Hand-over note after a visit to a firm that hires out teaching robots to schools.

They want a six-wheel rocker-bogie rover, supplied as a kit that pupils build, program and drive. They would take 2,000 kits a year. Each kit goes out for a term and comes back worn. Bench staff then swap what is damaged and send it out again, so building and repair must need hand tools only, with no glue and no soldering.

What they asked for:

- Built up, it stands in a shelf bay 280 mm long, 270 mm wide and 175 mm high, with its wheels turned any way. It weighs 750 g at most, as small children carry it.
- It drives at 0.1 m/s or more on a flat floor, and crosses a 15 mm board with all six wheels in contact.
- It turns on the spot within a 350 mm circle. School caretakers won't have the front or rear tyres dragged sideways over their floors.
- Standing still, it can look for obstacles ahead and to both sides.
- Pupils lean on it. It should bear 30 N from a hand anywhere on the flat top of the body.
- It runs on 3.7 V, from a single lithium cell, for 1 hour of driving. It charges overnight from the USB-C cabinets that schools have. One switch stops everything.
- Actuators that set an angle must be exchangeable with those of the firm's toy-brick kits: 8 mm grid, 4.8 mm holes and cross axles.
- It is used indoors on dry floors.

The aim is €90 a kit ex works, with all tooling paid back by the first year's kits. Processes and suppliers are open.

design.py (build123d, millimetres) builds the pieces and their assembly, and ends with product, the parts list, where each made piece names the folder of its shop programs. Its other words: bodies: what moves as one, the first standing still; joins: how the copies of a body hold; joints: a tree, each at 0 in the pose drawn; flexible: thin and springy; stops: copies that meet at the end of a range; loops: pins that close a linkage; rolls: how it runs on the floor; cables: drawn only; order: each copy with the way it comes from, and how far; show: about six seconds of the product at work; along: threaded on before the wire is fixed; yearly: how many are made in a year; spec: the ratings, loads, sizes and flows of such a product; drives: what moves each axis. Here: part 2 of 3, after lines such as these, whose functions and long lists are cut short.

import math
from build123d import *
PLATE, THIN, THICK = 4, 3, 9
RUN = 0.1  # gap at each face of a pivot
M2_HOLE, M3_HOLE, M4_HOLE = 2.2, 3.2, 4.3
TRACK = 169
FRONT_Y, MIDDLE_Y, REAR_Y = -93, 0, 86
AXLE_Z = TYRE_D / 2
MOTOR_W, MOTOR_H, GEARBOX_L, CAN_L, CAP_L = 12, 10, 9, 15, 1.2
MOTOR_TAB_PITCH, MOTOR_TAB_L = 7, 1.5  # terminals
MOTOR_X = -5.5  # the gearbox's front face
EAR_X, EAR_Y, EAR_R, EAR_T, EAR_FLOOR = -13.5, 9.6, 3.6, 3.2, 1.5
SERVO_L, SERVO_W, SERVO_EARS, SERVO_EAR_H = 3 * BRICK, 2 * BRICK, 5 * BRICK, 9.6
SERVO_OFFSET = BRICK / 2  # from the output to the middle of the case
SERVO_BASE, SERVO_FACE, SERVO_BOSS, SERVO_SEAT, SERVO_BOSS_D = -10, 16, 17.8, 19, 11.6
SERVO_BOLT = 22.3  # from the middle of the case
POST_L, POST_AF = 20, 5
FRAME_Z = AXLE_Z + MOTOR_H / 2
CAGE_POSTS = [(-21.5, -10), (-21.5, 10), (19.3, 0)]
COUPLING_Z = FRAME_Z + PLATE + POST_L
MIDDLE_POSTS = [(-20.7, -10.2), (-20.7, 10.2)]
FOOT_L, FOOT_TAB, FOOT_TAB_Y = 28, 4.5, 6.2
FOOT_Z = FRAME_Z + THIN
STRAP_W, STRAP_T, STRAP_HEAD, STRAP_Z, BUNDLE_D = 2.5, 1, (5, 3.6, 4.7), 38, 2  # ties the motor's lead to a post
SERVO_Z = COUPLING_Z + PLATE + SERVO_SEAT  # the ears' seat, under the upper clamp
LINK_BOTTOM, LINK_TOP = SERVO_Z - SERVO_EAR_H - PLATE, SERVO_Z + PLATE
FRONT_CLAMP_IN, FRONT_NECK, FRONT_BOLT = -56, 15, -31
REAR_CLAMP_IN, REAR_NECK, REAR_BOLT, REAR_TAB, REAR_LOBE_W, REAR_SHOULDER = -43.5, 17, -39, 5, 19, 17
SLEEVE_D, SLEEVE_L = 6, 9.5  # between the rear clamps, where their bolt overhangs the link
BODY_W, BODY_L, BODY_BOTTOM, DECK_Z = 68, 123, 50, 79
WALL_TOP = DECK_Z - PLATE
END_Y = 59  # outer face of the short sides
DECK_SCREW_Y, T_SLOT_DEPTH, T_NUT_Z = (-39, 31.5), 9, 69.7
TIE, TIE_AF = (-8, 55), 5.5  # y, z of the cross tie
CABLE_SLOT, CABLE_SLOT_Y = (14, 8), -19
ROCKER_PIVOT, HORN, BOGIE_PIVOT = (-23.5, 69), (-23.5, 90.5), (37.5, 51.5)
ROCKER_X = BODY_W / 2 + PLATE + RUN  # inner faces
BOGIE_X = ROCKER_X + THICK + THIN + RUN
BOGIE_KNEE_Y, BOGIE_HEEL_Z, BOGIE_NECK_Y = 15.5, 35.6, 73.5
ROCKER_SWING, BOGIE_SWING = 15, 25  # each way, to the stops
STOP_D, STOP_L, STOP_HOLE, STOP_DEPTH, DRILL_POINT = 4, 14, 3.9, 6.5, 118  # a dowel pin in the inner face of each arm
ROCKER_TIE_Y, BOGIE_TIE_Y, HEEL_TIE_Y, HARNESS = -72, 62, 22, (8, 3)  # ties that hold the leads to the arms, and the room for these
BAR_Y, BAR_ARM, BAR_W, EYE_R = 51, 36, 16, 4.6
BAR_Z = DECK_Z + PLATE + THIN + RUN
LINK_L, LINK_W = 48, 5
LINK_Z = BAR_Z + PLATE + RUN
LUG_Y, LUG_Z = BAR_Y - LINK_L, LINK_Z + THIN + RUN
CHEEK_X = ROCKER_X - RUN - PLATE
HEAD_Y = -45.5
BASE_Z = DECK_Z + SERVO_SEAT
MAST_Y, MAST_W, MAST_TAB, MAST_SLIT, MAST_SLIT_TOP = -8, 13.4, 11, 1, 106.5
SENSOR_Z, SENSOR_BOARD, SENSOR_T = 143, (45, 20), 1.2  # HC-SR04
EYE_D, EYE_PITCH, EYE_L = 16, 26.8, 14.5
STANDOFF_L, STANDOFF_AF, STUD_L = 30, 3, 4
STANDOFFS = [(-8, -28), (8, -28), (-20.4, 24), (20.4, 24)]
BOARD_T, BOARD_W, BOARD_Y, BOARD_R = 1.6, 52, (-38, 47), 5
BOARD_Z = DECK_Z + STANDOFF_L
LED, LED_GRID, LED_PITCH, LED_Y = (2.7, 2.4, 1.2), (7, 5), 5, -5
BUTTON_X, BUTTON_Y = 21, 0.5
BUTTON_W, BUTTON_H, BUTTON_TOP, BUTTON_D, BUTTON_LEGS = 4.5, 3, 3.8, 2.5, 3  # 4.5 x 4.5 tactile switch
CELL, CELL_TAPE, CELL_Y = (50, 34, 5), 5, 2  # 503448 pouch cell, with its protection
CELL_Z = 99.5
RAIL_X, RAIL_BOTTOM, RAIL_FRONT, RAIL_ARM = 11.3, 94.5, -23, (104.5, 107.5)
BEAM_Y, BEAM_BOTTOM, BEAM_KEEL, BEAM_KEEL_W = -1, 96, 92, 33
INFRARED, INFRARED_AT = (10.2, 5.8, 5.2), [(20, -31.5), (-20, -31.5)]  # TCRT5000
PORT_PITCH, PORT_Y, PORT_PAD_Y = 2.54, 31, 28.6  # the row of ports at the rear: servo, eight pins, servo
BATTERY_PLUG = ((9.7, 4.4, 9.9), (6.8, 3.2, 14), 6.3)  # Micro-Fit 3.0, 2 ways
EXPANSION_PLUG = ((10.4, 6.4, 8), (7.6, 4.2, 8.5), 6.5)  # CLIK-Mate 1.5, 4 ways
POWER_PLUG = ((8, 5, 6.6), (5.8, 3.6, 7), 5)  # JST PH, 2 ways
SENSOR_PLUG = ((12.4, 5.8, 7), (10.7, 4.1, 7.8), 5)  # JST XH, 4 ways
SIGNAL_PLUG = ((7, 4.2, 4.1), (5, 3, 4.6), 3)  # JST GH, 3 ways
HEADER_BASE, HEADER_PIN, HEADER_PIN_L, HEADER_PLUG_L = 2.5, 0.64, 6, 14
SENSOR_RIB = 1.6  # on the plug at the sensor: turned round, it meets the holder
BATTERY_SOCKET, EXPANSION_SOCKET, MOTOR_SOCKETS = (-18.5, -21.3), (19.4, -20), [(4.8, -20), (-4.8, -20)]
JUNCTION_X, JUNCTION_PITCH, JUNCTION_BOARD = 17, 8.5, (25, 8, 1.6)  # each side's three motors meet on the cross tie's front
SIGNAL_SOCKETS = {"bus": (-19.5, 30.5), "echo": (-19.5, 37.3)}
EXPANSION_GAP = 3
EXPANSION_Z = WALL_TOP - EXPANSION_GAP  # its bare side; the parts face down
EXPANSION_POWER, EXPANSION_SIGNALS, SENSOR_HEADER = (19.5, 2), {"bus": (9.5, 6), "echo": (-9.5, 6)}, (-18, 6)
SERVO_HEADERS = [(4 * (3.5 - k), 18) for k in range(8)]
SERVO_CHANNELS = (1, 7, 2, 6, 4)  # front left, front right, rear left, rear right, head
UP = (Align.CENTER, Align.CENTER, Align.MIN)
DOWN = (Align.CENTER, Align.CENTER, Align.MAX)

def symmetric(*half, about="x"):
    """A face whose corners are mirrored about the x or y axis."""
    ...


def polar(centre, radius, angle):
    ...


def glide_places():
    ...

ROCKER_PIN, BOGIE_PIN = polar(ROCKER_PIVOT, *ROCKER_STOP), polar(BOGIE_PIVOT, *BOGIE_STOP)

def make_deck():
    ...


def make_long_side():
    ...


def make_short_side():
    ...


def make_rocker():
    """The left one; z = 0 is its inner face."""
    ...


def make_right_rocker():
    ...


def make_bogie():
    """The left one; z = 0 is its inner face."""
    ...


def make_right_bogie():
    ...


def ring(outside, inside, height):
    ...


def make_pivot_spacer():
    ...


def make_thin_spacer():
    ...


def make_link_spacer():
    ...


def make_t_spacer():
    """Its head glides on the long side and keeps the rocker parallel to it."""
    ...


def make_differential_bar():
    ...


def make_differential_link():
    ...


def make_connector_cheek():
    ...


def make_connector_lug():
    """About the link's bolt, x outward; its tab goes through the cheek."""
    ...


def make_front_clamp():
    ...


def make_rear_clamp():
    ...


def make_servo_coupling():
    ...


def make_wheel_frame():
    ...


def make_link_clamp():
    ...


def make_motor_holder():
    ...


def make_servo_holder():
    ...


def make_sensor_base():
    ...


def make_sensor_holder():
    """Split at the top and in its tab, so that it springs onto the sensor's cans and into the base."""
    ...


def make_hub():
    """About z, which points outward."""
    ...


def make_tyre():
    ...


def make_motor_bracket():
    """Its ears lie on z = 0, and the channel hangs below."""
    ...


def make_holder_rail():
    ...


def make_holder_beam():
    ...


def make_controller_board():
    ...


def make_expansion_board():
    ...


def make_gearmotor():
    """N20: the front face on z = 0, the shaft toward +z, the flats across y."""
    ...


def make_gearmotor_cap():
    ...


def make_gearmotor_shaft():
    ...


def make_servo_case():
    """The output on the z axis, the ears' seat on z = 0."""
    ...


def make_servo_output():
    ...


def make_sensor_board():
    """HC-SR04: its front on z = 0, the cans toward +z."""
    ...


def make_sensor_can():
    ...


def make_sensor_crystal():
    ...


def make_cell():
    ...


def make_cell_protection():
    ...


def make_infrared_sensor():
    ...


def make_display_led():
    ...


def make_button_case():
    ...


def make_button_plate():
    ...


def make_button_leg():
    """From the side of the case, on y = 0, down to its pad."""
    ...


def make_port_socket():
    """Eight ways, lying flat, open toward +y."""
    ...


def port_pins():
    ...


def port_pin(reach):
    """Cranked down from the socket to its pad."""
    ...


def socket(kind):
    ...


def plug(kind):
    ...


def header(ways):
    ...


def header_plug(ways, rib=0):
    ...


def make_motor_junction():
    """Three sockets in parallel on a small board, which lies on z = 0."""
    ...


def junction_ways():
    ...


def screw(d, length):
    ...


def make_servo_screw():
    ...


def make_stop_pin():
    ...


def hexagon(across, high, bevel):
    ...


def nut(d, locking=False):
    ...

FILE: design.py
def standoff(d, length, across, depth, stud=0):
    with BuildPart() as part:
        add(hexagon(across, length, 0.05 * across))
        Cylinder(d / 2, depth, align=UP, mode=Mode.SUBTRACT)
        with Locations((0, 0, length)):
            if stud:
                Cylinder(d / 2, stud, align=UP)
            else:
                Cylinder(d / 2, depth, align=DOWN, mode=Mode.SUBTRACT)
    return part.part


def strap(*half):
    """A cable tie drawn tight through these corners and their mirror images, its head at the last, the tail cut off."""
    with BuildPart() as tie:
        with BuildSketch():
            loop = symmetric(*half, about="y")
            offset(loop, STRAP_T)
            add(loop, mode=Mode.SUBTRACT)
        extrude(amount=STRAP_W / 2, both=True)
        with Locations((0, half[-1][1], 0)):
            Box(*STRAP_HEAD, align=(Align.CENTER, Align.MIN, Align.CENTER))
    return tie.part


def make_cable_tie():
    """Round a post and a lead on its +y side."""
    corner = POST_AF / math.sqrt(3)
    return strap((corner / 2, -POST_AF / 2), (corner, 0), (corner / 2, POST_AF / 2 + BUNDLE_D))


def arm_tie(wide, deep, leads):
    """Round an arm and the leads on its +y side."""
    return strap((wide / 2, -deep / 2), (wide / 2, deep / 2), (leads[0] / 2, deep / 2 + leads[1]))


def make_junction_tie():
    """Round the cross tie and the junction's board on its -y side."""
    corner, flat, (_, wide, thick) = TIE_AF / math.sqrt(3), TIE_AF / 2, JUNCTION_BOARD
    return strap((wide / 2, -flat - thick), (wide / 2, -flat), (corner, 0), (corner / 2, flat))


# Places
SIDES = (1, -1)  # left, right
CORNERS = [(s, y) for y in (FRONT_Y, REAR_Y) for s in SIDES]
MIDDLES = [(s, MIDDLE_Y) for s in SIDES]
WHEELS = CORNERS + MIDDLES
FLIP = Location((0, 0, 0), (180, 0, 0))
AXLE = Location(Plane.YZ)
CAGE_SPOTS = [(w, p, PLATE) for w in CORNERS for p in CAGE_POSTS] + [(w, p, THIN) for w in MIDDLES for p in MIDDLE_POSTS]
CLAMP_BOLTS = [(w, x) for w in CORNERS for x in (FRONT_BOLT if w[1] == FRONT_Y else REAR_BOLT, SERVO_BOLT - SERVO_OFFSET)]
TIED_POSTS = [(w, CAGE_POSTS[(w[0] > 0) == (w[1] == FRONT_Y)]) for w in CORNERS]  # the inner post that is nearer to the body
HEAD_BOLTS = [SERVO_OFFSET + s * SERVO_BOLT for s in SIDES]
DECK_SCREWS = [(s * (BODY_W - PLATE) / 2, y) for s in SIDES for y in DECK_SCREW_Y]
SENSOR = Location((0, HEAD_Y + MAST_Y + THIN, SENSOR_Z), (90, 0, 0))
SENSOR_PINS = (0, HEAD_Y + MAST_Y + THIN + SENSOR_T + PORT_PITCH / 2, SENSOR_Z - SENSOR_BOARD[1] / 2 + HEADER_BASE)
EXPANSION_FACE = EXPANSION_Z - BOARD_T
LENGTHWISE = Location((0, 0, 0), (0, 0, 90)) * FLIP
EXPANSION_AT = [Location((*EXPANSION_SOCKET, BOARD_Z)) * FLIP, Location((*EXPANSION_POWER, EXPANSION_FACE)) * LENGTHWISE]
JUNCTION_Y = TIE[0] - TIE_AF / 2
JUNCTIONS = [Location((s * JUNCTION_X, JUNCTION_Y, TIE[1]), (90, 0, 0)) for s in SIDES]
SIGNAL_AT = [(*p, BOARD_Z) for p in SIGNAL_SOCKETS.values()] + [(*p, EXPANSION_FACE) for p in EXPANSION_SIGNALS.values()]


def at_wheel(wheel, x, y, z):
    """A place at one wheel, with x outward from the middle of its tyre."""
    side, axle = wheel
    return Location((side * TRACK / 2, axle, 0), (0, 0, 90 - 90 * side)) * Location((x, y, z))


def upright(side, inner, thickness, y=0, z=0):
    """A plate that stands lengthwise, its inner face so far from the middle."""
    return Location((inner if side > 0 else -inner - thickness, y, z)) * AXLE


def across(side, x, place, outward=1):
    """A fastener on a lateral axis, its z pointing outward or inward."""
    return Location((side * x, *place), (0, 90 * side * outward, 0))


def flat_lug(side):
    return Location((side * BAR_ARM, LUG_Y, LUG_Z + THIN * (side < 0)), (0, 90 - 90 * side, 0))


def glide(side, place):
    return Location((side * ROCKER_X, 0, 0)) * AXLE * place * Location(Plane((0, 0, 0), x_dir=(0, 1, 0), z_dir=(side, 0, 0))) * Location((0, 0, -PLATE / 2))


def bogie_section(y):
    """Of the sloping arm: the height of its middle at y, its depth square to it, and its slope."""
    edges = [(FOOT_L / 2, BOGIE_HEEL_Z, LINK_BOTTOM), (BOGIE_KNEE_Y, FOOT_Z + POST_L, LINK_TOP)]
    low, high = (z + (end - z) * (y - start) / (BOGIE_NECK_Y - start) for start, z, end in edges)
    slope = sum(math.atan2(end - z, BOGIE_NECK_Y - start) for start, z, end in edges) / 2
    return (low + high) / 2, (high - low) * math.cos(slope), math.degrees(slope)


def on_bogie(side, y, head):
    """A tie square to the sloping arm; head is the way (x, z) in which its head points."""
    z, _, slope = bogie_section(y)
    return Location((side * (BOGIE_X + THICK / 2), y, z), (slope, 0, 0)) * Location(Plane((0, 0, 0), x_dir=(-head[1], 0, head[0]), z_dir=(0, 1, 0)))


def servo_places():
    return [at_wheel(w, 0, 0, SERVO_Z) * Location((0, 0, 0), (0, 180, 0)) for w in CORNERS] + [Location((0, HEAD_Y, DECK_Z))]


if __name__ == "__main__":
    long_side, short_side, t_spacer, stop_pin, servo_screw = make_long_side(), make_short_side(), make_t_spacer(), make_stop_pin(), make_servo_screw()
    pivot_spacer, thin_spacer, link_spacer = make_pivot_spacer(), make_thin_spacer(), make_link_spacer()
    link, cheek, lug, rail = make_differential_link(), make_connector_cheek(), make_connector_lug(), make_holder_rail()
    front_clamp, rear_clamp, coupling, frame = make_front_clamp(), make_rear_clamp(), make_servo_coupling(), make_wheel_frame()
    link_clamp, motor_holder, bracket, hub, tyre = make_link_clamp(), make_motor_holder(), make_motor_bracket(), make_hub(), make_tyre()
    motor, cap, shaft, case, output, can = make_gearmotor(), make_gearmotor_cap(), make_gearmotor_shaft(), make_servo_case(), make_servo_output(), make_sensor_can()
    post, pillar, sleeve = standoff(3, POST_L, POST_AF, 8), standoff(2, STANDOFF_L, STANDOFF_AF, 6, STUD_L), ring(4, M2_HOLE, EXPANSION_GAP)
    m2x12, m3x10, m3x12, m3x22, m4x16, m4x20, m4x25, m4x28 = (screw(*size) for size in ((2, 12), (3, 10), (3, 12), (3, 22), (4, 16), (4, 20), (4, 25), (4, 28)))
    clamp_sleeve, cable_tie, junction, junction_tie = ring(SLEEVE_D, M3_HOLE, SLEEVE_L), make_cable_tie(), make_motor_junction(), make_junction_tie()
    rocker_tie, bogie_tie = arm_tie(LINK_TOP - LINK_BOTTOM, THICK, HARNESS), arm_tie(bogie_section(BOGIE_TIE_Y)[1], THICK, HARNESS)
    heel_tie = arm_tie(THICK, bogie_section(HEEL_TIE_Y)[1], (2 * BUNDLE_D, BUNDLE_D))
    m2_nut, m3_nut, lock_nut = nut(2), nut(3), nut(4, locking=True)
    power_socket, power_plug, signal_socket, signal_plug = socket(POWER_PLUG), plug(POWER_PLUG), socket(SIGNAL_PLUG), plug(SIGNAL_PLUG)
    expansion_socket, expansion_plug, servo_header, servo_plug, infrared = socket(EXPANSION_PLUG), plug(EXPANSION_PLUG), header(3), header_plug(3), make_infrared_sensor()
    socket_pin, servo_pin = port_pin(PORT_PITCH), port_pin(PORT_PITCH + HEADER_PIN_L)
    led, button_case, button_plate, button_leg = make_display_led(), make_button_case(), make_button_plate(), make_button_leg()
    buttons = [Location((s * BUTTON_X, BUTTON_Y, BOARD_Z + BOARD_T)) for s in SIDES]
    motors = [at_wheel(w, MOTOR_X, 0, AXLE_Z) * AXLE for w in WHEELS]
    axles = [at_wheel(w, 0, 0, AXLE_Z) * AXLE for w in WHEELS]
    assembly = Compound(children=[
        Location((0, 0, WALL_TOP)) * make_deck(),  # Deck-1
        *[upright(s, BODY_W / 2 - PLATE, PLATE) * long_side for s in SIDES],  # Long side
        *[Location((0, y, 0), (90, 0, 0)) * short_side for y in (THIN - END_Y, END_Y)],  # Short side
        across(1, PLATE - BODY_W / 2, TIE) * standoff(3, BODY_W - 2 * PLATE, TIE_AF, 8),  # Cross tie-1
        *[across(s, BODY_W / 2, TIE) * m3x10 for s in SIDES],  # Tie screw
        *[Location((x, y, DECK_Z)) * m3x12 for x, y in DECK_SCREWS],  # Deck screw
        *[Location((x, y, T_NUT_Z)) * m3_nut for x, y in DECK_SCREWS],  # Deck nut
        upright(1, ROCKER_X, THICK) * make_rocker(),  # Rocker-1
        upright(-1, ROCKER_X, THICK) * make_right_rocker(),  # Right rocker-1
        *[across(s, x + STOP_DEPTH, at, -1) * stop_pin for x, at in ((ROCKER_X, ROCKER_PIN), (BOGIE_X, BOGIE_PIN)) for s in SIDES],  # Stop pin
        *[glide(s, place) * t_spacer for s in SIDES for place in glide_places()],  # T spacer
        *[across(s, BODY_W / 2, ROCKER_PIVOT) * pivot_spacer for s in SIDES],  # Pivot spacer
        *[across(s, ROCKER_X + THICK + RUN, ROCKER_PIVOT) * m4x25 for s in SIDES],  # Rocker bolt
        *[across(s, BODY_W / 2 - PLATE, ROCKER_PIVOT, -1) * lock_nut for s in SIDES],  # Rocker nut
        upright(1, BOGIE_X, THICK) * make_bogie(),  # Bogie-1
        upright(-1, BOGIE_X, THICK) * make_right_bogie(),  # Right bogie-1
        *[across(s, ROCKER_X + THICK, BOGIE_PIVOT) * thin_spacer for s in SIDES],  # Thin spacer
        *[across(s, ROCKER_X, BOGIE_PIVOT, -1) * m4x28 for s in SIDES],  # Bogie bolt
        *[across(s, BOGIE_X + THICK + RUN, BOGIE_PIVOT) * lock_nut for s in SIDES],  # Bogie nut
        Location((0, BAR_Y, BAR_Z)) * make_differential_bar(),  # Differential bar-1
        Location((0, BAR_Y, DECK_Z)) * pivot_spacer,  # Pivot spacer-3
        Location((0, BAR_Y, DECK_Z + PLATE)) * thin_spacer,  # Thin spacer-3
        Location((0, BAR_Y, WALL_TOP)) * FLIP * m4x25,  # Bar bolt-1
        Location((0, BAR_Y, BAR_Z + PLATE + RUN)) * lock_nut,  # Bar nut-1
        *[Location((s * BAR_ARM, BAR_Y - LINK_L / 2, LINK_Z)) * link for s in SIDES],  # Differential link
        *[Location((s * BAR_ARM, y, BAR_Z)) * FLIP * m4x16 for y in (LUG_Y, BAR_Y) for s in SIDES],  # Link bolt
        *[Location((s * BAR_ARM, LUG_Y, BAR_Z)) * link_spacer for s in SIDES],  # Link spacer
        *[Location((s * BAR_ARM, LUG_Y, LUG_Z + THIN)) * lock_nut for s in SIDES],  # Lug nut
        *[Location((s * BAR_ARM, BAR_Y, LUG_Z)) * lock_nut for s in SIDES],  # Link nut
        *[upright(s, CHEEK_X, PLATE, *HORN) * cheek for s in SIDES],  # Connector cheek
        *[flat_lug(s) * lug for s in SIDES],  # Connector lug
        *[across(s, ROCKER_X + THICK, HORN) * m4x20 for s in SIDES],  # Horn bolt
        *[across(s, CHEEK_X - RUN, HORN, -1) * lock_nut for s in SIDES],  # Horn nut
        *[at_wheel(w, 0, 0, z) * front_clamp for w in CORNERS[:2] for z in (LINK_BOTTOM, SERVO_Z)],  # Front clamp
        *[at_wheel(w, 0, 0, z) * rear_clamp for w in CORNERS[2:] for z in (LINK_BOTTOM, SERVO_Z)],  # Rear clamp
        *[place * case for place in servo_places()],  # Servo case
        *[place * output for place in servo_places()],  # Servo output
        *[place * Location((0, 0, SERVO_SEAT + PLATE)) * servo_screw for place in servo_places()],  # Servo screw
        *[at_wheel(w, x, 0, LINK_BOTTOM) * FLIP * m3x22 for w, x in CLAMP_BOLTS],  # Clamp bolt
        *[at_wheel(w, x, 0, LINK_TOP) * m3_nut for w, x in CLAMP_BOLTS],  # Clamp nut
        *[at_wheel(w, REAR_BOLT, 0, LINK_BOTTOM + PLATE) * clamp_sleeve for w in CORNERS[2:]],  # Clamp sleeve
        *[at_wheel(w, 0, 0, COUPLING_Z) * coupling for w in CORNERS],  # Servo coupling
        *[at_wheel(w, 0, 0, FRAME_Z) * frame for w in CORNERS],  # Wheel frame
        *[at_wheel(w, 0, 0, FRAME_Z) * motor_holder for w in MIDDLES],  # Motor holder
        *[at_wheel(w, 0, 0, FOOT_Z + POST_L) * link_clamp for w in MIDDLES],  # Link clamp
        *[at_wheel(w, *p, FRAME_Z + t) * post for w, p, t in CAGE_SPOTS],  # Post
        *[at_wheel(w, *p, FRAME_Z) * FLIP * m3x10 for w, p, t in CAGE_SPOTS],  # Lower post screw
        *[at_wheel(w, *p, FRAME_Z + POST_L + 2 * t) * m3x10 for w, p, t in CAGE_SPOTS],  # Upper post screw
        *[at_wheel(w, *p, STRAP_Z) * Rot(0, 0, 180 * (p[1] > 0)) * cable_tie for w, p in TIED_POSTS],  # Cable tie
        *[Location((s * (ROCKER_X + THICK / 2), ROCKER_TIE_Y, (LINK_BOTTOM + LINK_TOP) / 2), (90, 0, 90 * s)) * rocker_tie for s in SIDES],  # Rocker tie
        *[on_bogie(s, BOGIE_TIE_Y, (-s, 0)) * bogie_tie for s in SIDES],  # Bogie tie
        *[on_bogie(s, HEEL_TIE_Y, (0, -1)) * heel_tie for s in SIDES],  # Heel tie
        *[place * motor for place in motors],  # Gearmotor
        *[place * cap for place in motors],  # Gearmotor cap
        *[place * shaft for place in motors],  # Gearmotor shaft
        *[at_wheel(w, 0, 0, FRAME_Z) * bracket for w in WHEELS],  # Motor bracket
        *[at_wheel(w, EAR_X, s * EAR_Y, FRAME_Z + (PLATE if w in CORNERS else THIN)) * m2x12 for w in WHEELS for s in SIDES],  # Bracket screw
        *[at_wheel(w, EAR_X, s * EAR_Y, FRAME_Z - EAR_FLOOR) * FLIP * m2_nut for w in WHEELS for s in SIDES],  # Bracket nut
        *[place * hub for place in axles],  # Hub
        *[place * tyre for place in axles],  # Tyre
        Location((SERVO_OFFSET, HEAD_Y, DECK_Z + SERVO_EAR_H)) * make_servo_holder(),  # Servo holder-1
        *[Location((x, HEAD_Y, WALL_TOP)) * FLIP * m3x22 for x in HEAD_BOLTS],  # Clamp bolt
        *[Location((x, HEAD_Y, DECK_Z + SERVO_EAR_H + PLATE)) * m3_nut for x in HEAD_BOLTS],  # Clamp nut
        Location((0, HEAD_Y, BASE_Z)) * make_sensor_base(),  # Sensor base-1
        Location((0, HEAD_Y + MAST_Y + THIN, 0), (90, 0, 0)) * make_sensor_holder(),  # Sensor holder-1
        SENSOR * make_sensor_board(),  # Ultrasonic sensor board-1
        *[SENSOR * Location((s * EYE_PITCH / 2, 0, 0)) * can for s in SIDES],  # Ultrasonic transducer
        SENSOR * Location((0, 7.2, 0)) * make_sensor_crystal(),  # Sensor crystal-1
        *[Location((x, y, DECK_Z)) * pillar for x, y in STANDOFFS],  # Board standoff
        *[Location((x, y, EXPANSION_Z)) * sleeve for x, y in STANDOFFS],  # Board sleeve
        *[Location((x, y, EXPANSION_Z - BOARD_T)) * FLIP * m2x12 for x, y in STANDOFFS],  # Board screw
        *[Location((x, y, BOARD_Z + BOARD_T)) * m2_nut for x, y in STANDOFFS],  # Board nut
        Location((0, 0, BOARD_Z)) * make_controller_board(),  # Controller board-1
        Location((0, 0, EXPANSION_Z), (0, 180, 0)) * make_expansion_board(),  # Expansion board-1
        *[Location((s * RAIL_X, 0, 0)) * AXLE * rail for s in SIDES],  # Holder rail
        Location((0, BEAM_Y, 0), (90, 0, 0)) * make_holder_beam(),  # Holder beam-1
        Location((0, CELL_Y, CELL_Z)) * make_cell(),  # Battery-1
        Location((0, CELL_Y, CELL_Z)) * make_cell_protection(),  # Battery protection-1
        *[Location((*p, BOARD_Z)) * FLIP * infrared for p in INFRARED_AT],  # Infrared sensor
        *[Location((0, LED_Y, BOARD_Z + BOARD_T)) * place * led for place in GridLocations(LED_PITCH, LED_PITCH, *LED_GRID)],  # Display LED
        *[place * button_case for place in buttons],  # Button case
        *[place * button_plate for place in buttons],  # Button plate
        *[place * Rot(0, 0, a) * Pos(s * BUTTON_LEGS / 2, BUTTON_W / 2) * button_leg for place in buttons for a in (0, 180) for s in SIDES],  # Button leg
        Location((0, PORT_Y, BOARD_Z + BOARD_T)) * make_port_socket(),  # Port socket-1
        *[Location((x, PORT_Y, BOARD_Z + BOARD_T)) * socket_pin for x in port_pins()[3:-3]],  # Port contact
        *[Location((x, PORT_Y, BOARD_Z + BOARD_T)) * servo_pin for x in port_pins()[:3] + port_pins()[-3:]],  # Port pin
        Location((*BATTERY_SOCKET, BOARD_Z), (0, 0, 180)) * LENGTHWISE * socket(BATTERY_PLUG),  # Battery socket-1
        Location((*BATTERY_SOCKET, BOARD_Z), (0, 0, 180)) * LENGTHWISE * plug(BATTERY_PLUG),  # Battery plug-1
        *[place * expansion_socket for place in EXPANSION_AT],  # Expansion socket
        *[place * expansion_plug for place in EXPANSION_AT],  # Expansion plug
        *[Location((*p, BOARD_Z)) * FLIP * power_socket for p in MOTOR_SOCKETS],  # Power socket
        *[Location((*p, BOARD_Z)) * FLIP * power_plug for p in MOTOR_SOCKETS],  # Power plug
        *[place * junction for place in JUNCTIONS],  # Motor junction
        *[place * way * power_plug for place in JUNCTIONS for way in junction_ways()],  # Motor plug
        *[Location((s * JUNCTION_X + k * JUNCTION_PITCH / 2, *TIE), (0, 90, 0)) * junction_tie for s in SIDES for k in (-1, 1)],  # Junction tie
        *[Location(p) * FLIP * signal_socket for p in SIGNAL_AT],  # Signal socket
        *[Location(p) * FLIP * signal_plug for p in SIGNAL_AT],  # Signal plug
        *[Location((*p, EXPANSION_FACE)) * FLIP * servo_header for p in SERVO_HEADERS],  # Servo header
        *[Location((*SERVO_HEADERS[k - 1], EXPANSION_FACE)) * FLIP * servo_plug for k in SERVO_CHANNELS],  # Servo plug
        Location((*SENSOR_HEADER, EXPANSION_FACE)) * LENGTHWISE * socket(SENSOR_PLUG),  # Sensor header-1
        Location((*SENSOR_HEADER, EXPANSION_FACE)) * LENGTHWISE * plug(SENSOR_PLUG),  # Sensor plug-1
        Location(SENSOR_PINS) * LENGTHWISE * header(4),  # Sensor pins-1
        Location(SENSOR_PINS) * LENGTHWISE * header_plug(4, SENSOR_RIB),  # Sensor pin plug-1
    ])


def wood(folder):
    return {"folder": folder, "material": "MDF", "finish": "#efc269 MDF"}


def threads(d, pitch, *spans, male=False):
    return [{"male": male, "d": d, "pitch": pitch, "from": [0, 0, a], "to": [0, 0, b]} for a, b in spans]


WOODEN = ["Deck", "Long side", "Short side", "Rocker", "Right rocker", "Bogie", "Right bogie", "T spacer", "Pivot spacer", "Thin spacer", "Link spacer", "Differential bar", "Differential link", "Connector cheek",
          "Front clamp", "Rear clamp", "Servo coupling", "Wheel frame", "Motor holder", "Link clamp", "Servo holder", "Sensor base", "Sensor holder"]
GEARMOTOR = "N20 brushed gear motor with D shaft and end cap, 150:1, 6 V, 100 rpm, 0.12 N m and 0.4 A at stall, lead soldered on"
SERVO = "hobby servo in toy-brick case, 180 deg, potentiometer, 3.3 to 6 V, 0.16 N m and 0.65 A at stall on 4.8 V"
SONAR = "ultrasonic sensor module HC-SR04, 3 to 5.5 V, 40 kHz"
BATTERY = "lithium polymer pouch cell 503448, 3.7 V, 0.9 Ah, 10 C, with protection board and thermistor"  # the board reads the thermistor, so two leads leave
STANDARD = {"ISO7045 M3x10": ["Tie screw", "Lower post screw", "Upper post screw"],
            "ISO7045 M3x22 with nylon locking patch": ["Clamp bolt"],
            "ISO2338 4x14": ["Stop pin"],
            "ISO7045 M4x28": ["Bogie bolt"],  # reaches through the nut's locking ring and stands 1.8 out
            "ISO7045 M2x12": ["Bracket screw", "Board screw"], "ISO7045 M3x12": ["Deck screw"],
            "ISO7045 M4x16": ["Link bolt"], "ISO7045 M4x20": ["Horn bolt"], "ISO7045 M4x25": ["Rocker bolt", "Bar bolt"],
            "ISO4032 M2": ["Bracket nut", "Board nut"], "ISO4032 M3": ["Deck nut", "Clamp nut"],
            "ISO10511 M4": ["Rocker nut", "Bogie nut", "Bar nut", "Horn nut", "Lug nut", "Link nut"]}  # one kind of nut at all pivots
PORTS = "surface-mount port strip, 2.54 pitch: two 3-pin servo headers and an 8-way socket"
BUTTON = "tactile push button 4.5 x 4.5 x 3.8, surface-mount, 12 V 50 mA"
SIDE_NAMES, ROCKERS, BOGIES = ["left", "right"], ["Rocker-1", "Right rocker-1"], ["Bogie-1", "Right bogie-1"]
WHEEL_NAMES = [f"{place} {side}" for place in ("front", "rear", "middle") for side in SIDE_NAMES]
X, Y, Z = [1, 0, 0], [0, 1, 0], [0, 0, 1]
BELOW = [0, 0, -1]


def named(name, *numbers):
    return [f"{name}-{n}" for n in numbers]


def each(n, *names):
    return [f"{name}-{n}" for name in names]


def pair(n):
    return 2 * n - 1, 2 * n


def posts(n):
    """The numbers of the posts at wheel n."""
    return [k + 1 for k, spot in enumerate(CAGE_SPOTS) if spot[0] == WHEELS[n - 1]]


def outward(n):
    return [WHEELS[n - 1][0], 0, 0]


def inward(n):
    return [-WHEELS[n - 1][0], 0, 0]


def drive_unit(n):
    """What stands still with the motor of wheel n."""
    return (each(n, "Gearmotor", "Gearmotor cap", "Motor bracket") + named("Bracket screw", *pair(n)) + named("Bracket nut", *pair(n))
            + [copy for k in posts(n) for copy in each(k, "Post", "Lower post screw", "Upper post screw")])


def clamps(n):
    return named("Front clamp", *pair(n)) if n < 3 else named("Rear clamp", *pair(n - 2))


def steering_unit(n):
    return clamps(n) + [f"Servo case-{n}"] + named("Clamp bolt", *pair(n)) + named("Clamp nut", *pair(n))


SONAR_PARTS = ["Ultrasonic sensor board-1", "Sensor crystal-1", "Sensor pins-1"] + named("Ultrasonic transducer", 1, 2)
PORT_PARTS = ["Port socket-1"] + named("Port contact", *range(1, 9)) + named("Port pin", *range(1, 7))
DISPLAY = named("Display LED", *range(1, math.prod(LED_GRID) + 1))
BUTTON_PARTS = [each(n, "Button case", "Button plate") + named("Button leg", *range(4 * n - 3, 4 * n + 1)) for n in (1, 2)]
ON_CONTROLLER = named("Infrared sensor", 1, 2) + each(1, "Battery socket", "Expansion socket") + named("Power socket", 1, 2) + named("Signal socket", 1, 2)
ON_EXPANSION = ["Expansion socket-2", "Sensor header-1"] + named("Signal socket", 3, 4) + named("Servo header", *range(1, 9))
# Pivot bolts, their lock nuts and the spacers are free to turn; each is listed with a body that it lies against
# Bar, connectors and links have no range of their own: they follow the rockers by 9, 16 and 0.5 degrees and can't turn all round
bodies = {"body": ["Deck-1"], "differential bar": ["Differential bar-1"] + named("Link bolt", 3, 4) + named("Link nut", 1, 2),
          "head": ["Servo output-5", "Servo screw-5", "Sensor base-1", "Sensor holder-1", "Sensor pin plug-1"] + SONAR_PARTS}
joints = [{"name": "head", "type": "hinge", "on": "body", "moves": "head", "at": [0, HEAD_Y, BASE_Z], "axis": Z, "range": [-90, 90]},
          {"name": "differential", "type": "hinge", "on": "body", "moves": "differential bar", "at": [0, BAR_Y, BAR_Z], "axis": Z}]
loops, joins, stops = [], [], []
for n, (s, side, rocker_copy, bogie_copy) in enumerate(zip(SIDES, SIDE_NAMES, ROCKERS, BOGIES), 1):
    bodies[f"{side} rocker"] = [rocker_copy] + each(n, "Stop pin", "Rocker tie", "Thin spacer", "Bogie bolt", "Bogie nut", "Horn bolt", "Horn nut") + named("T spacer", *pair(n)) + steering_unit(n)
    bodies[f"{side} bogie"] = [bogie_copy, f"Stop pin-{n + 2}"] + each(n, "Bogie tie", "Heel tie", "Motor holder", "Link clamp", "Clamp sleeve") + steering_unit(n + 2) + drive_unit(n + 4)
    bodies[f"{side} connector"] = each(n, "Connector cheek", "Connector lug", "Link bolt", "Link spacer", "Lug nut")
    bodies[f"{side} link"] = [f"Differential link-{n}"]
    joints += [{"name": f"{side} rocker", "type": "hinge", "on": "body", "moves": f"{side} rocker", "at": [s * ROCKER_X, *ROCKER_PIVOT], "axis": X, "range": [-ROCKER_SWING, ROCKER_SWING], "holds_by": "load", "lifted": True},
               {"name": f"{side} bogie", "type": "hinge", "on": f"{side} rocker", "moves": f"{side} bogie", "at": [s * BOGIE_X, *BOGIE_PIVOT], "axis": X, "range": [-BOGIE_SWING, BOGIE_SWING], "holds_by": "load", "lifted": True},
               {"name": f"{side} connector", "type": "hinge", "on": f"{side} rocker", "moves": f"{side} connector", "at": [s * BAR_ARM, *HORN], "axis": X},
               {"name": f"{side} link", "type": "hinge", "on": f"{side} connector", "moves": f"{side} link", "at": [s * BAR_ARM, LUG_Y, LINK_Z], "axis": Z}]
    loops.append({"between": [f"{side} link", "differential bar"], "type": "ball", "at": [s * BAR_ARM, BAR_Y, LINK_Z + THIN / 2]})  # a bolt whose play in the hole lets the link tilt half a degree
    for way in (-1, 1):
        stops += [{"joint": f"{side} rocker", "at": way * ROCKER_SWING, "between": each(n, "Stop pin", "Long side")},
                  {"joint": f"{side} bogie", "at": way * BOGIE_SWING, "between": [f"Stop pin-{n + 2}", rocker_copy]}]
    joins += [[f"Connector lug-{n}", f"Connector cheek-{n}", "press"], *[[copy, rocker_copy, "press"] for copy in named("T spacer", *pair(n))],
              [f"Stop pin-{n}", rocker_copy, "press"], [f"Stop pin-{n + 2}", bogie_copy, "press"],
              [f"Rocker tie-{n}", rocker_copy, "tie"], *[[copy, bogie_copy, "tie"] for copy in each(n, "Bogie tie", "Heel tie")],
              *[[copy, held, "tie"] for copy in named("Junction tie", *pair(n)) for held in ("Cross tie-1", f"Motor junction-{n}")],
              *[[copy, f"Motor junction-{n}", "press"] for copy in named("Motor plug", *range(3 * n - 2, 3 * n + 1))]]
for n, ((s, y), wheel) in enumerate(zip(WHEELS, WHEEL_NAMES), 1):
    carrier = f"{SIDE_NAMES[s < 0]} {'rocker' if y == FRONT_Y else 'bogie'}"
    if (s, y) in CORNERS:
        bodies[f"{wheel} cage"] = each(n, "Servo output", "Servo screw", "Servo coupling", "Wheel frame", "Cable tie") + drive_unit(n)
        joints.append({"name": f"{wheel} steering", "type": "hinge", "on": carrier, "moves": f"{wheel} cage", "at": [s * TRACK / 2, y, COUPLING_Z], "axis": Z, "range": [-90, 90]})
        joins.append([*each(n, "Servo coupling", "Servo output"), "press"])
        joins.append([f"Cable tie-{n}", f"Post-{posts(n)[CAGE_POSTS.index(TIED_POSTS[n - 1][1])]}", "tie"])  # drawn tight by its ratchet
        carrier = f"{wheel} cage"
    bodies[f"{wheel} wheel"] = each(n, "Gearmotor shaft", "Hub", "Tyre")
    joints.append({"name": f"{wheel} wheel", "type": "hinge", "on": carrier, "moves": f"{wheel} wheel", "at": [s * TRACK / 2, y, AXLE_Z], "axis": X})
    joins += [[*each(n, "Hub", "Gearmotor shaft"), "press"], [*each(n, "Tyre", "Hub"), "snap"]]
joins.append(["Battery protection-1", "Battery-1", "glue"])  # welded to the cell's tabs and taped by its maker
joins += [["Sensor base-1", "Servo output-5", "press"], ["Sensor holder-1", "Sensor base-1", "press"],
          *[[copy, "Sensor holder-1", "press"] for copy in named("Ultrasonic transducer", 1, 2)],
          *[[copy, "Controller board-1", "snap"] for copy in named("Holder rail", 1, 2) + ["Holder beam-1"]],
          *[[copy, "Controller board-1", "solder"] for copy in ON_CONTROLLER + DISPLAY + PORT_PARTS[1:] + named("Button leg", *range(1, 9))], *[[copy, "Expansion board-1", "solder"] for copy in ON_EXPANSION]]
# Plugs come off by hand: they hold by their sprung contacts, the battery, expansion and signal plugs by a latch
joins += [["Sensor plug-1", "Sensor header-1", "press"], ["Sensor pin plug-1", "Sensor pins-1", "press"],
          *[[*each(n, f"{kind} plug", f"{kind} socket"), "press"] for kind, count in (("Battery", 1), ("Expansion", 2), ("Power", 2), ("Signal", 4)) for n in range(1, count + 1)],
          *[[f"Servo plug-{n}", f"Servo header-{k}", "press"] for n, k in enumerate(SERVO_CHANNELS, 1)]]


def put(copies, way=None, travel=None):
    step = {"put": [copies] if isinstance(copies, str) else copies}
    return {**step, "from": way, "travel": travel} if way else step


def tied(*copies):
    return {"put": list(copies), "in_place": "tied"}

def motor_steps(n, plate):
    """The wheel on its motor, then the plate, hooked into the tyre's opening."""
    return [put(f"Motor bracket-{n}"), put(named("Bracket nut", *pair(n)), BELOW, 12), put(each(n, "Gearmotor", "Gearmotor cap", "Gearmotor shaft"), Z, 15),
            put(f"@wheel {n}", outward(n), 20), {"put": [plate], "path": [[2 * inward(n)[0], 0, 0], [0, 0, 22]]},
            put(named("Bracket screw", *pair(n)), Z, 15)]


def steering_steps(n):
    """The servo in its clamps, the coupling screwed to its output, and last the wheel, which covers that screw."""
    lower, upper = clamps(n)
    sleeve = [put(f"Clamp sleeve-{n - 2}", Z, 20)] if n > 2 else []
    return [put(lower, BELOW, 10), put(each(n, "Servo case", "Servo output"), Z, 30), *sleeve, put(upper, Z, 15), put(named("Clamp bolt", *pair(n)), BELOW, 25), put(named("Clamp nut", *pair(n)), Z, 10),
            put(f"@coupling {n}", BELOW, 12), put(f"Servo screw-{n}", BELOW, 35), put(f"@drive {n}", BELOW, 25), put(named("Lower post screw", *posts(n)), BELOW, 30),
            tied(f"Cable tie-{n}")]


order = []
for n in range(1, 7):
    steps = motor_steps(n, f"Wheel frame-{n}" if n < 5 else f"Motor holder-{n - 4}")
    order += [{"group": f"wheel {n}", "steps": [put(f"Hub-{n}"), put(f"Tyre-{n}", outward(n), 20)]}]
    if n < 5:
        order.append({"group": f"coupling {n}", "steps": [put(f"Servo coupling-{n}"), put(named("Post", *posts(n)), BELOW, 10), put(named("Upper post screw", *posts(n)), Z, 12)]})
    else:
        steps += [put(named("Post", *posts(n)), Z, 20), put(named("Lower post screw", *posts(n)), BELOW, 30)]
    order.append({"group": f"drive {n}", "steps": steps})
for n in (1, 2):
    order += [
        {"group": f"bogie {n}", "steps": [put(BOGIES[n - 1]), put(f"Stop pin-{n + 2}", inward(n), 10), put(f"@drive {n + 4}", BELOW, 30), put(f"Link clamp-{n}", Z, 10),
                                          put(named("Upper post screw", *posts(n + 4)), Z, 12), *steering_steps(n + 2), tied(*each(n, "Bogie tie", "Heel tie"))]},
        {"group": f"connector {n}", "steps": [put(f"Connector cheek-{n}"), put(f"Connector lug-{n}", outward(n), 12), put(f"Differential link-{n}", BELOW, 12), put(f"Link spacer-{n}", BELOW, 8),
                                              put(f"Link bolt-{n}", BELOW, 20), put(f"Lug nut-{n}", Z, 10)]},
        {"group": f"side {n}", "steps": [put(ROCKERS[n - 1]), put(f"Stop pin-{n}", inward(n), 10), put(named("T spacer", *pair(n)), inward(n), 12), *steering_steps(n), tied(f"Rocker tie-{n}"),
                                         put(f"Bogie bolt-{n}", inward(n), 30), put(f"Thin spacer-{n}", outward(n), 20), put(f"@bogie {n}", outward(n), 25), put(f"Bogie nut-{n}", outward(n), 10)]}]
order += [
    # The parts of both boards are placed by machine and soldered before the kit is packed
    {"group": "controller", "steps": [put("Controller board-1"), put(DISPLAY, Z, 8), put(PORT_PARTS, Z, 8), *[put(parts, Z, 8) for parts in BUTTON_PARTS], put(ON_CONTROLLER, BELOW, 10), put(named("Holder rail", 1, 2), BELOW, 25),
                                      put(["Battery-1", "Battery protection-1"], X, 60), put("Holder beam-1", BELOW, 25),
                                      put(each(1, "Battery plug", "Expansion plug") + named("Power plug", 1, 2) + named("Signal plug", 1, 2), BELOW, 10)]},
    {"group": "bar", "steps": [put("Differential bar-1"), put(named("Link bolt", 3, 4), BELOW, 20)]},
    {"group": "expansion", "steps": [put("Expansion board-1"), put(ON_EXPANSION, BELOW, 10)]},
    {"group": "head", "steps": [put("Sensor holder-1"), put(SONAR_PARTS, Y, 20), put("Sensor pin plug-1", BELOW, 8)]},
    {"group": "deck", "steps": [put("Deck-1"), put("Bar bolt-1", BELOW, 30), put("Pivot spacer-3", Z, 25), put("Thin spacer-3", Z, 25), put("@bar", Z, 20),
                                put("Bar nut-1", Z, 12), put(named("Board sleeve", 1, 2, 3, 4), BELOW, 10), put("@expansion", BELOW, 15),
                                put(named("Board screw", 1, 2, 3, 4), BELOW, 15), put(named("Board standoff", 1, 2, 3, 4), Z, 10)]},
    put("Long side-2"), put(named("Short side", 1, 2), X, 10), put("Cross tie-1", X, 10), put("Tie screw-2", inward(1), 12), put("Long side-1", X, 10), put("Tie screw-1", X, 12),
    put(named("Deck nut", 1, 2), X, 10), put(named("Deck nut", 3, 4), inward(1), 10), put("@deck", Z, 30), put(named("Deck screw", 1, 2, 3, 4), Z, 15),
    put(each(5, "Servo case", "Servo output"), Z, 15), put("Servo holder-1", Z, 20), put(named("Clamp bolt", 9, 10), BELOW, 35), put(named("Clamp nut", 9, 10), Z, 10)]
for n in (1, 2):
    order += [put(f"Pivot spacer-{n}", outward(n), 8), put(f"@side {n}", outward(n), 30), put(f"Rocker bolt-{n}", outward(n), 28), put(f"Rocker nut-{n}", inward(n), 10),
              put(f"@connector {n}", Z, 25), put(f"Horn bolt-{n}", outward(n), 24), put(f"Horn nut-{n}", inward(n), 10), put(f"Link nut-{n}", Z, 14)]
order += [put("@controller", Z, 25), put(named("Board nut", 1, 2, 3, 4), Z, 8), put("Sensor base-1", Z, 10), put("Servo screw-5", Z, 12), put("@head", Z, 15),
          put(named("Motor junction", 1, 2), BELOW, 15), tied(*named("Junction tie", 1, 2, 3, 4)), put(named("Motor plug", *range(1, 7)), [0, -1, 0], 10),
          put(["Expansion plug-2", "Sensor plug-1"] + named("Signal plug", 3, 4) + named("Servo plug", 1, 2, 3, 4, 5), BELOW, 20)]


WIRE_D, CELL_WIRE_D, WIRE_GAP = 0.9, 1.6, 0.1  # ribbon leads of 26 AWG, and the cell's of 20 AWG


def lead(colours, start, way_out, pitch_out, *points, way_in, pitch_in, d=WIRE_D):
    """Wires side by side from (body, x, y, z) through the points. A pitch is the step from one terminal to the next."""
    spots = [start, *points]
    units = [(Vector(*b[1:]) - Vector(*a[1:])).normalized() for a, b in zip(spots, spots[1:])]
    ways = [Vector(*way_out), *[(a + b).normalized() for a, b in zip(units, units[1:])], Vector(*way_in)]
    steps = [Vector(*pitch_out)]
    for way in ways[1:]:
        steps.append((steps[-1] - way * way.dot(steps[-1])).normalized() * (d + WIRE_GAP))
    twist = math.degrees(math.atan2(steps[-1].cross(Vector(*pitch_in)).dot(ways[-1]), steps[-1].dot(Vector(*pitch_in))))
    steps = [step.rotate(Axis((0, 0, 0), way), twist * k / len(points)) for k, (step, way) in enumerate(zip(steps, ways))][:-1] + [Vector(*pitch_in)]
    return [{"d": d, "finish": f"{colour} plastic",
             "through": [[spot[0], [round(v, 1) for v in Vector(*spot[1:]) + step * (k - (len(colours) - 1) / 2)], [round(v, 2) for v in way]] for spot, step, way in zip(spots, steps, ways)]}
            for k, colour in enumerate(colours)]


def on(body, side, *points):
    return [(body, side * x, y, z) for x, y, z in points]


def to_motor(cage, side, axle, toward):
    """A lead's way down its post, through the tie, and round the frame's edge to the terminals."""
    x, y = TRACK / 2 + CAGE_POSTS[1][0], CAGE_POSTS[1][1] - (POST_AF + BUNDLE_D) / 2
    way = [(x - 7, y - 1, STRAP_Z + 9.5), (x - 2, y, STRAP_Z + 7), (x, y, STRAP_Z + 2), (x, y, STRAP_Z - 1.5), (x - 3, y, STRAP_Z - 5), (x - 9, y - 2, STRAP_Z - 6),
           (MOTOR_BACK - 8, 1.5, AXLE_Z + 7), (MOTOR_BACK - 6.5, 0, AXLE_Z + 1), (MOTOR_BACK, 0, AXLE_Z)]
    return on(cage, side, *[(x, axle + toward * y, z) for x, y, z in way])


def under_tie(x, y, rise):
    """Two points along the bogie's arm, before and behind its tie at y, so far above the arm's middle."""
    z, _, slope = bogie_section(y)
    return [(x, *polar(polar((y, z), rise, slope + 90), k * STRAP_W, slope)) for k in (-1, 1)]


def plug_height(kind):
    """From its board to where the wires leave the plug."""
    return kind[0][2] - kind[2] + kind[1][2]


# Supply: the 3.7 V 0.9 Ah cell (9 A), through its protection, its plug (8.5 A), a 7 A fuse and the controller's power switch, which stops everything, with USB in or out.
# USB-C charges the cell ahead of the switch: 0.26 A, 4.5 h with the rover off; a lamp shows it, and the charger ends by current or after 6 h.
# Rail VSYS, the switched cell, 0.8 A when driving. With all drives stalled and the display white: wheels 1.4 A, servo rail 3.3 A, logic rail 1.7 A, in all 6.4 A.
# Cell to VSYS is 0.1 ohm, so that a cell at 3.5 V then still gives 2.9 V; the motor driver and both step-up converters work from 2.7 V.
# Rail 4V8, 2 A, stepped up on the expansion board: servos. It draws 3.3 A at most by the expansion lead, two wires to a pole, and keeps 3.5 V with all five stalled.
# Rail 4V3, 1 A, stepped up on the controller: LEDs, speaker and rear ports.
# Rails 3V3, 0.6 A each, from a regulator behind each converter: radio module and infrared sensors; PCA9685 and ultrasonic sensor.
# Wheel motors, 60 rpm on the cell and 0.24 A each at stall: left three on bridge B of the DRV8833 (1.5 A), right three on bridge A; each plugs into its side's junction.
# Servos, 0.15 A each in motion and 0.65 A at stall: PCA9685 channels 1, 7, 2, 6 and 4, set over the bus lead; each has its three-wire lead, and its potentiometer inside.
# Ultrasonic sensor: four-wire lead to the expansion board, trigger and echo from there by the echo lead. No brakes, encoders or fan.
# The leads of the arms are tied to these, and enter the body by its two ports; between plugs and ties their points are listed with the nearest body
SERVO_WIRES, POWER_WIRES, SIGNAL_WIRES = ("#4a2c1a", "#a8281e", "#d08a2e"), ("#a8281e", "black"), ("black", "grey", "white")
RIBBON, PH_PINS, GH_PINS, HEADER_PINS, MOTOR_TABS = (WIRE_D + WIRE_GAP, 0, 0), (-2, 0, 0), (1.25, 0, 0), (0, PORT_PITCH, 0), (0, MOTOR_TAB_PITCH, 0)
PIN_END, JUNCTION_END = EXPANSION_FACE - HEADER_BASE - HEADER_PLUG_L, JUNCTION_Y - JUNCTION_BOARD[2] - plug_height(POWER_PLUG)
NOTCH_Z, MOTOR_BACK = SERVO_Z - SERVO_BASE - 1, TRACK / 2 + MOTOR_X - GEARBOX_L - CAN_L - MOTOR_TAB_L
SERVO_X, ROCKER_LANE, BOGIE_LANE = TRACK / 2 - SERVO_OFFSET, ROCKER_X - HARNESS[1] / 2, BOGIE_X - HARNESS[1] / 2
cables = []
for n, (s, side) in enumerate(zip(SIDES, SIDE_NAMES), 1):
    rocker_body, bogie_body = f"{side} rocker", f"{side} bogie"
    for corner, y, carrier, reach in ((n, FRONT_Y, rocker_body, 1), (n + 2, REAR_Y, bogie_body, -1)):
        pin_x, pin_y = SERVO_HEADERS[SERVO_CHANNELS[corner - 1] - 1]
        ledge, lane = y - s * (SERVO_W / 2 + 4), abs(pin_x)
        across_clamp = [(SERVO_X - 11, ledge, 80.5)] + [(SERVO_X - 17, y - 5 * s, 80), (SERVO_X - 19, y + 4 * s, 80)] * (s == reach)
        if y == FRONT_Y:
            way = on(rocker_body, s, (55, y + 8, 80), (42, y + 7, 81), (36, y + 12, 80), (35, y + 15, 74.5), *[(ROCKER_LANE, ROCKER_TIE_Y + k * STRAP_W, 70.7) for k in (-1, 1)], (33, -65.5, 70))
            way += on("body", s, (26, -66.5, 68.5), (17, -70, 67), (9, -67, 66), (7, -END_Y, 65.5), (8, -45, 64.5), (13, -25, 65), (14, -8, 63.5), (14, 2, 59), (lane, 6.5, 51), (lane, 13, 47.8))
        else:
            way = on(bogie_body, s, (57, y - 11, 80), (49, y - 14, 78), (BOGIE_LANE - 0.5, y - 17, 71.5), *under_tie(BOGIE_LANE, BOGIE_TIE_Y, 2.4)[::-1], (45, 54, 64), (39.5, 56, 64.5))
            way += on("body", s, (37, 65, 65), (30, 75, 65), (18, 77, 65), (8, 70, 65), (6, END_Y, 65), (5, 45, 62), (lane, 32, 52), (lane, 23.5, 47.8))
        cables += lead(SERVO_WIRES, *on(carrier, s, (SERVO_X, y - s * (SERVO_W / 2 - 2), NOTCH_Z)), (0, -s, 0), RIBBON, *on(carrier, s, (SERVO_X - 4.5, ledge - s, NOTCH_Z - 0.5), *across_clamp),
                       *way, ("body", pin_x, pin_y, PIN_END), way_in=Z, pitch_in=HEADER_PINS)
    x, y = MOTOR_SOCKETS[n - 1]
    near, middle, far = (JUNCTION_X + k * JUNCTION_PITCH for k in (-1, 0, 1))
    cables += lead(POWER_WIRES, ("body", x, y, BOARD_Z - plug_height(POWER_PLUG)), BELOW, PH_PINS, ("body", x, y, DECK_Z + 2), ("body", x, y, EXPANSION_FACE - 1),
                   *on("body", s, (near, JUNCTION_Y - JUNCTION_BOARD[2] / 2, TIE[1] + JUNCTION_BOARD[1] / 2)), way_in=BELOW, pitch_in=PH_PINS)
    front = on("body", s, (near, -35, 57), (9, -END_Y, 62), (12, -68, 62), (20, -70, 63), (27, -66.5, 65))
    front += on(rocker_body, s, (33, -65.5, 66.5), *[(ROCKER_LANE, ROCKER_TIE_Y + k * STRAP_W, 66.7) for k in (1, -1)], (36, -78, 63), (35.5, -80.5, 56.5),
                (36, -92, 51), (41, -101, 49), (49, -102, 48.5), (53, -95, 48))  # slack for the steering
    rear = on("body", s, (far, -28, 56.5), (far, -28, 61.5), (far + 1, -17, 62.5), (28, 0, 62), (26, 25, 61.5), (13, 46, 62), (10, END_Y, 62), (12, 69, 62), (20, 74, 62), (30, 71, 62), (37, 63, 62))
    rear += on(bogie_body, s, (40, 56, 61.5), (45, 55, 61), *under_tie(BOGIE_LANE, BOGIE_TIE_Y, 0), (47, 69.5, 64.5), (44, 71.5, 59), (40, 77, 53),
               (38, 87, 50), (42, 96, 49), (50, 96, 48.5), (53, 89, 48))
    centre = on("body", s, (middle, -28, 56.5), (middle + 1, -28, 61.5), (middle + 4, -17, 62.5), (24.5, -8, 62), (26, 4, 59), (25, 25, 58), (9, 46, 59), (5.5, END_Y, 61.5), (8, 70, 60), (19, 79, 59), (31, 77, 59))
    centre += on(bogie_body, s, (39, 70, 60), (45, 69, 62), *under_tie(BOGIE_LANE, BOGIE_TIE_Y, -2.6)[::-1], (48.5, 55.5, 53), (52, 50, 47.5), (54.5, 34, 41.5),
                 *under_tie(BOGIE_X + THICK / 2, HEEL_TIE_Y, -(bogie_section(HEEL_TIE_Y)[1] + BUNDLE_D) / 2)[::-1], (53.5, 18, 33.5), (49, 15.5, 26), (43, 9, 23), (MOTOR_BACK - 8, 1, AXLE_Z), (MOTOR_BACK, MIDDLE_Y, AXLE_Z))
    for x, way in ((near, front + to_motor(f"front {side} cage", s, FRONT_Y, 1)), (middle, centre), (far, rear + to_motor(f"rear {side} cage", s, REAR_Y, -1))):
        cables += lead(POWER_WIRES, ("body", s * x, JUNCTION_END, TIE[1]), (0, -1, 0), (0, 0, PH_PINS[0]), *way, way_in=outward(n), pitch_in=MOTOR_TABS)
cables += lead([colour for colour in POWER_WIRES for _ in range(2)], ("body", *EXPANSION_SOCKET, BOARD_Z - plug_height(EXPANSION_PLUG)), BELOW, (-1.5, 0, 0),
               *on("body", 1, (16.5, -19.5, 92), (7, -17.5, 86.5), (3, -17.3, DECK_Z), (3, -17.3, EXPANSION_FACE - 1), (6, -12.5, 65.5), (8, -4, 62), (10, 1, 57), (15.5, 2, 54.5),
                   (*EXPANSION_POWER, EXPANSION_FACE - plug_height(EXPANSION_PLUG))), way_in=Z, pitch_in=(0, 1.5, 0))
for name, lane in (("bus", -0.8), ("echo", -4.2)):
    (x, y), (to_x, to_y), end = SIGNAL_SOCKETS[name], EXPANSION_SIGNALS[name], EXPANSION_FACE - plug_height(SIGNAL_PLUG)
    cables += lead(SIGNAL_WIRES, ("body", x, y, BOARD_Z - plug_height(SIGNAL_PLUG)), BELOW, GH_PINS,
                   *on("body", 1, (x + 3, y - 2, 93), (lane - 8, y - 14, 85), (lane - 3, 0, 85), (lane, -12, 85), (lane, CABLE_SLOT_Y + 2, DECK_Z), (lane, CABLE_SLOT_Y + 2, EXPANSION_FACE - 2),
                       ((lane + to_x) / 2, -10, 64), (to_x, to_y - 4, end - 4.5), (to_x, to_y, end)), way_in=Z, pitch_in=[-v for v in GH_PINS])
head_x, head_y = SERVO_HEADERS[SERVO_CHANNELS[4] - 1]
cables += lead(SERVO_WIRES, ("body", SERVO_OFFSET, HEAD_Y - SERVO_W / 2 + 1.5, DECK_Z + SERVO_BASE + 1.5), (0, -0.5, -0.87), RIBBON,
               *on("body", 1, (SERVO_OFFSET, HEAD_Y - 7, 64), (3, HEAD_Y + 2, 58), (1.5, -10, 60.5), (head_x, 3, 54), (head_x, head_y - 5.5, 47.8), (head_x, head_y, PIN_END)), way_in=Z, pitch_in=HEADER_PINS)
# The HC-SR04's pins, seen from the front, are Vcc, Trig, Echo and GND from left to right: red, white, grey and black
cables += lead((*SIGNAL_WIRES, POWER_WIRES[0]), ("head", 0, SENSOR_PINS[1], SENSOR_PINS[2] - HEADER_BASE - HEADER_PLUG_L), BELOW, (-PORT_PITCH, 0, 0), ("head", 0, HEAD_Y - 0.5, 111), ("head", 0, HEAD_Y + 4, 107),
               *on("body", 1, (0, -35, 101), (0, -26, 93), (0, -20.5, DECK_Z + 3), (0, -20.5, EXPANSION_FACE - 2), (-3, -17, 63), (-4.5, -6, 60.5), (-7, 3, 56), (-13, 6, 54.5),
                   (*SENSOR_HEADER, EXPANSION_FACE - plug_height(SENSOR_PLUG))), way_in=Z, pitch_in=(0, 2.5, 0))
cables += lead(POWER_WIRES, ("body", (CELL[0] - CELL_TAPE) / 2, -11, CELL_Z), BELOW, (0, -2, 0),
               *on("body", 1, (20, -11, 93.5), (13, -11, 90.5), (-3, -12, 89.5), (-7, -17, 85.5), (-14, -21, 84), (*BATTERY_SOCKET, BOARD_Z - plug_height(BATTERY_PLUG))),
               way_in=Z, pitch_in=(0, -3, 0), d=CELL_WIRE_D)

product = {
    "name": "Six-wheel rocker-bogie rover robot kit",
    "yearly": 2000,
    "pieces": {
        **{name: wood(name.lower().replace(" ", "_")) for name in WOODEN},
        "Connector lug": {"folder": "connector_lug", "material": "aluminium EN AW-5754", "finish": "aluminium"},  # its neck sees 31 MPa, too much for MDF
        "Hub": {"folder": "hub", "material": "ABS", "finish": "white plastic"},
        "Tyre": {"folder": "tyre", "material": "rubber NR", "finish": "black rubber"},
        "Motor bracket": {"folder": "motor_bracket", "material": "ABS", "finish": "white plastic"},
        "Holder rail": {"folder": "holder_rail", "material": "ABS", "finish": "#7a35c0 plastic"},
        "Holder beam": {"folder": "holder_beam", "material": "ABS", "finish": "#7a35c0 plastic"},
        "Controller board": {"folder": "controller_board", "material": "FR4", "finish": "black plastic"},
        "Expansion board": {"folder": "expansion_board", "material": "FR4", "finish": "black plastic"},
        "Gearmotor": {"bought": GEARMOTOR, "material": "steel", "finish": "zinc steel", "grams": 8},
        "Gearmotor cap": {"bought": GEARMOTOR, "material": "PA6", "finish": "black plastic", "grams": 0.5},
        "Gearmotor shaft": {"bought": GEARMOTOR, "material": "steel", "finish": "steel", "grams": 1.5},
        "Servo case": {"bought": SERVO, "material": "ABS", "finish": "#b9b7b5 plastic", "grams": 12},
        "Servo output": {"bought": SERVO, "material": "acetal (POM)", "finish": "white plastic", "grams": 0.6},
        "Ultrasonic sensor board": {"bought": SONAR, "material": "FR4", "finish": "#10239c plastic", "grams": 4},
        "Ultrasonic transducer": {"bought": SONAR, "material": "aluminium", "finish": "aluminium", "inside": "dark grey plastic", "grams": 2},
        "Sensor crystal": {"bought": SONAR, "material": "steel", "finish": "steel", "grams": 0.5},
        "Battery": {"bought": BATTERY, "material": "foil pouch, lithium polymer", "finish": "silver foil", "grams": 17},
        "Battery protection": {"bought": BATTERY, "material": "circuit board under polyimide tape", "finish": "#9a7414 plastic", "grams": 0.85},
        "Post": {"bought": "nylon hexagon standoff M3 x 20, female-female, 5 across flats", "material": "PA6", "finish": "#efe9c8 plastic", "grams": 0.4, "threads": threads(3, 0.5, (0, 8), (POST_L, POST_L - 8))},
        "Cross tie": {"bought": "hexagon standoff M3 x 60, female-female, 5.5 across flats, brass", "material": "brass", "finish": "brass", "grams": 12, "threads": threads(3, 0.5, (0, 8), (60, 52))},
        "Board standoff": {"bought": "male-female hexagon standoff M2 x 30 + 4, 3 across flats, brass", "material": "brass", "finish": "brass", "grams": 1.9,
                           "threads": threads(2, 0.4, (0, 6)) + threads(2, 0.4, (STANDOFF_L + 0.5, STANDOFF_L + STUD_L), male=True)},
        "Board sleeve": {"bought": "nylon spacer sleeve 2.2 x 4 x 3", "material": "PA6", "finish": "white plastic", "grams": 0.03},
        "Clamp sleeve": {"bought": "nylon spacer sleeve 3.2 x 6 x 9.5", "material": "PA6", "finish": "white plastic", "grams": 0.2},
        **{name: {"bought": "cable tie 2.5 x 100, nylon, 80 N", "material": "nylon", "finish": "#efe9c8 plastic", "grams": 0.15, "flexible": True}
           for name in ("Cable tie", "Rocker tie", "Bogie tie", "Heel tie", "Junction tie")},
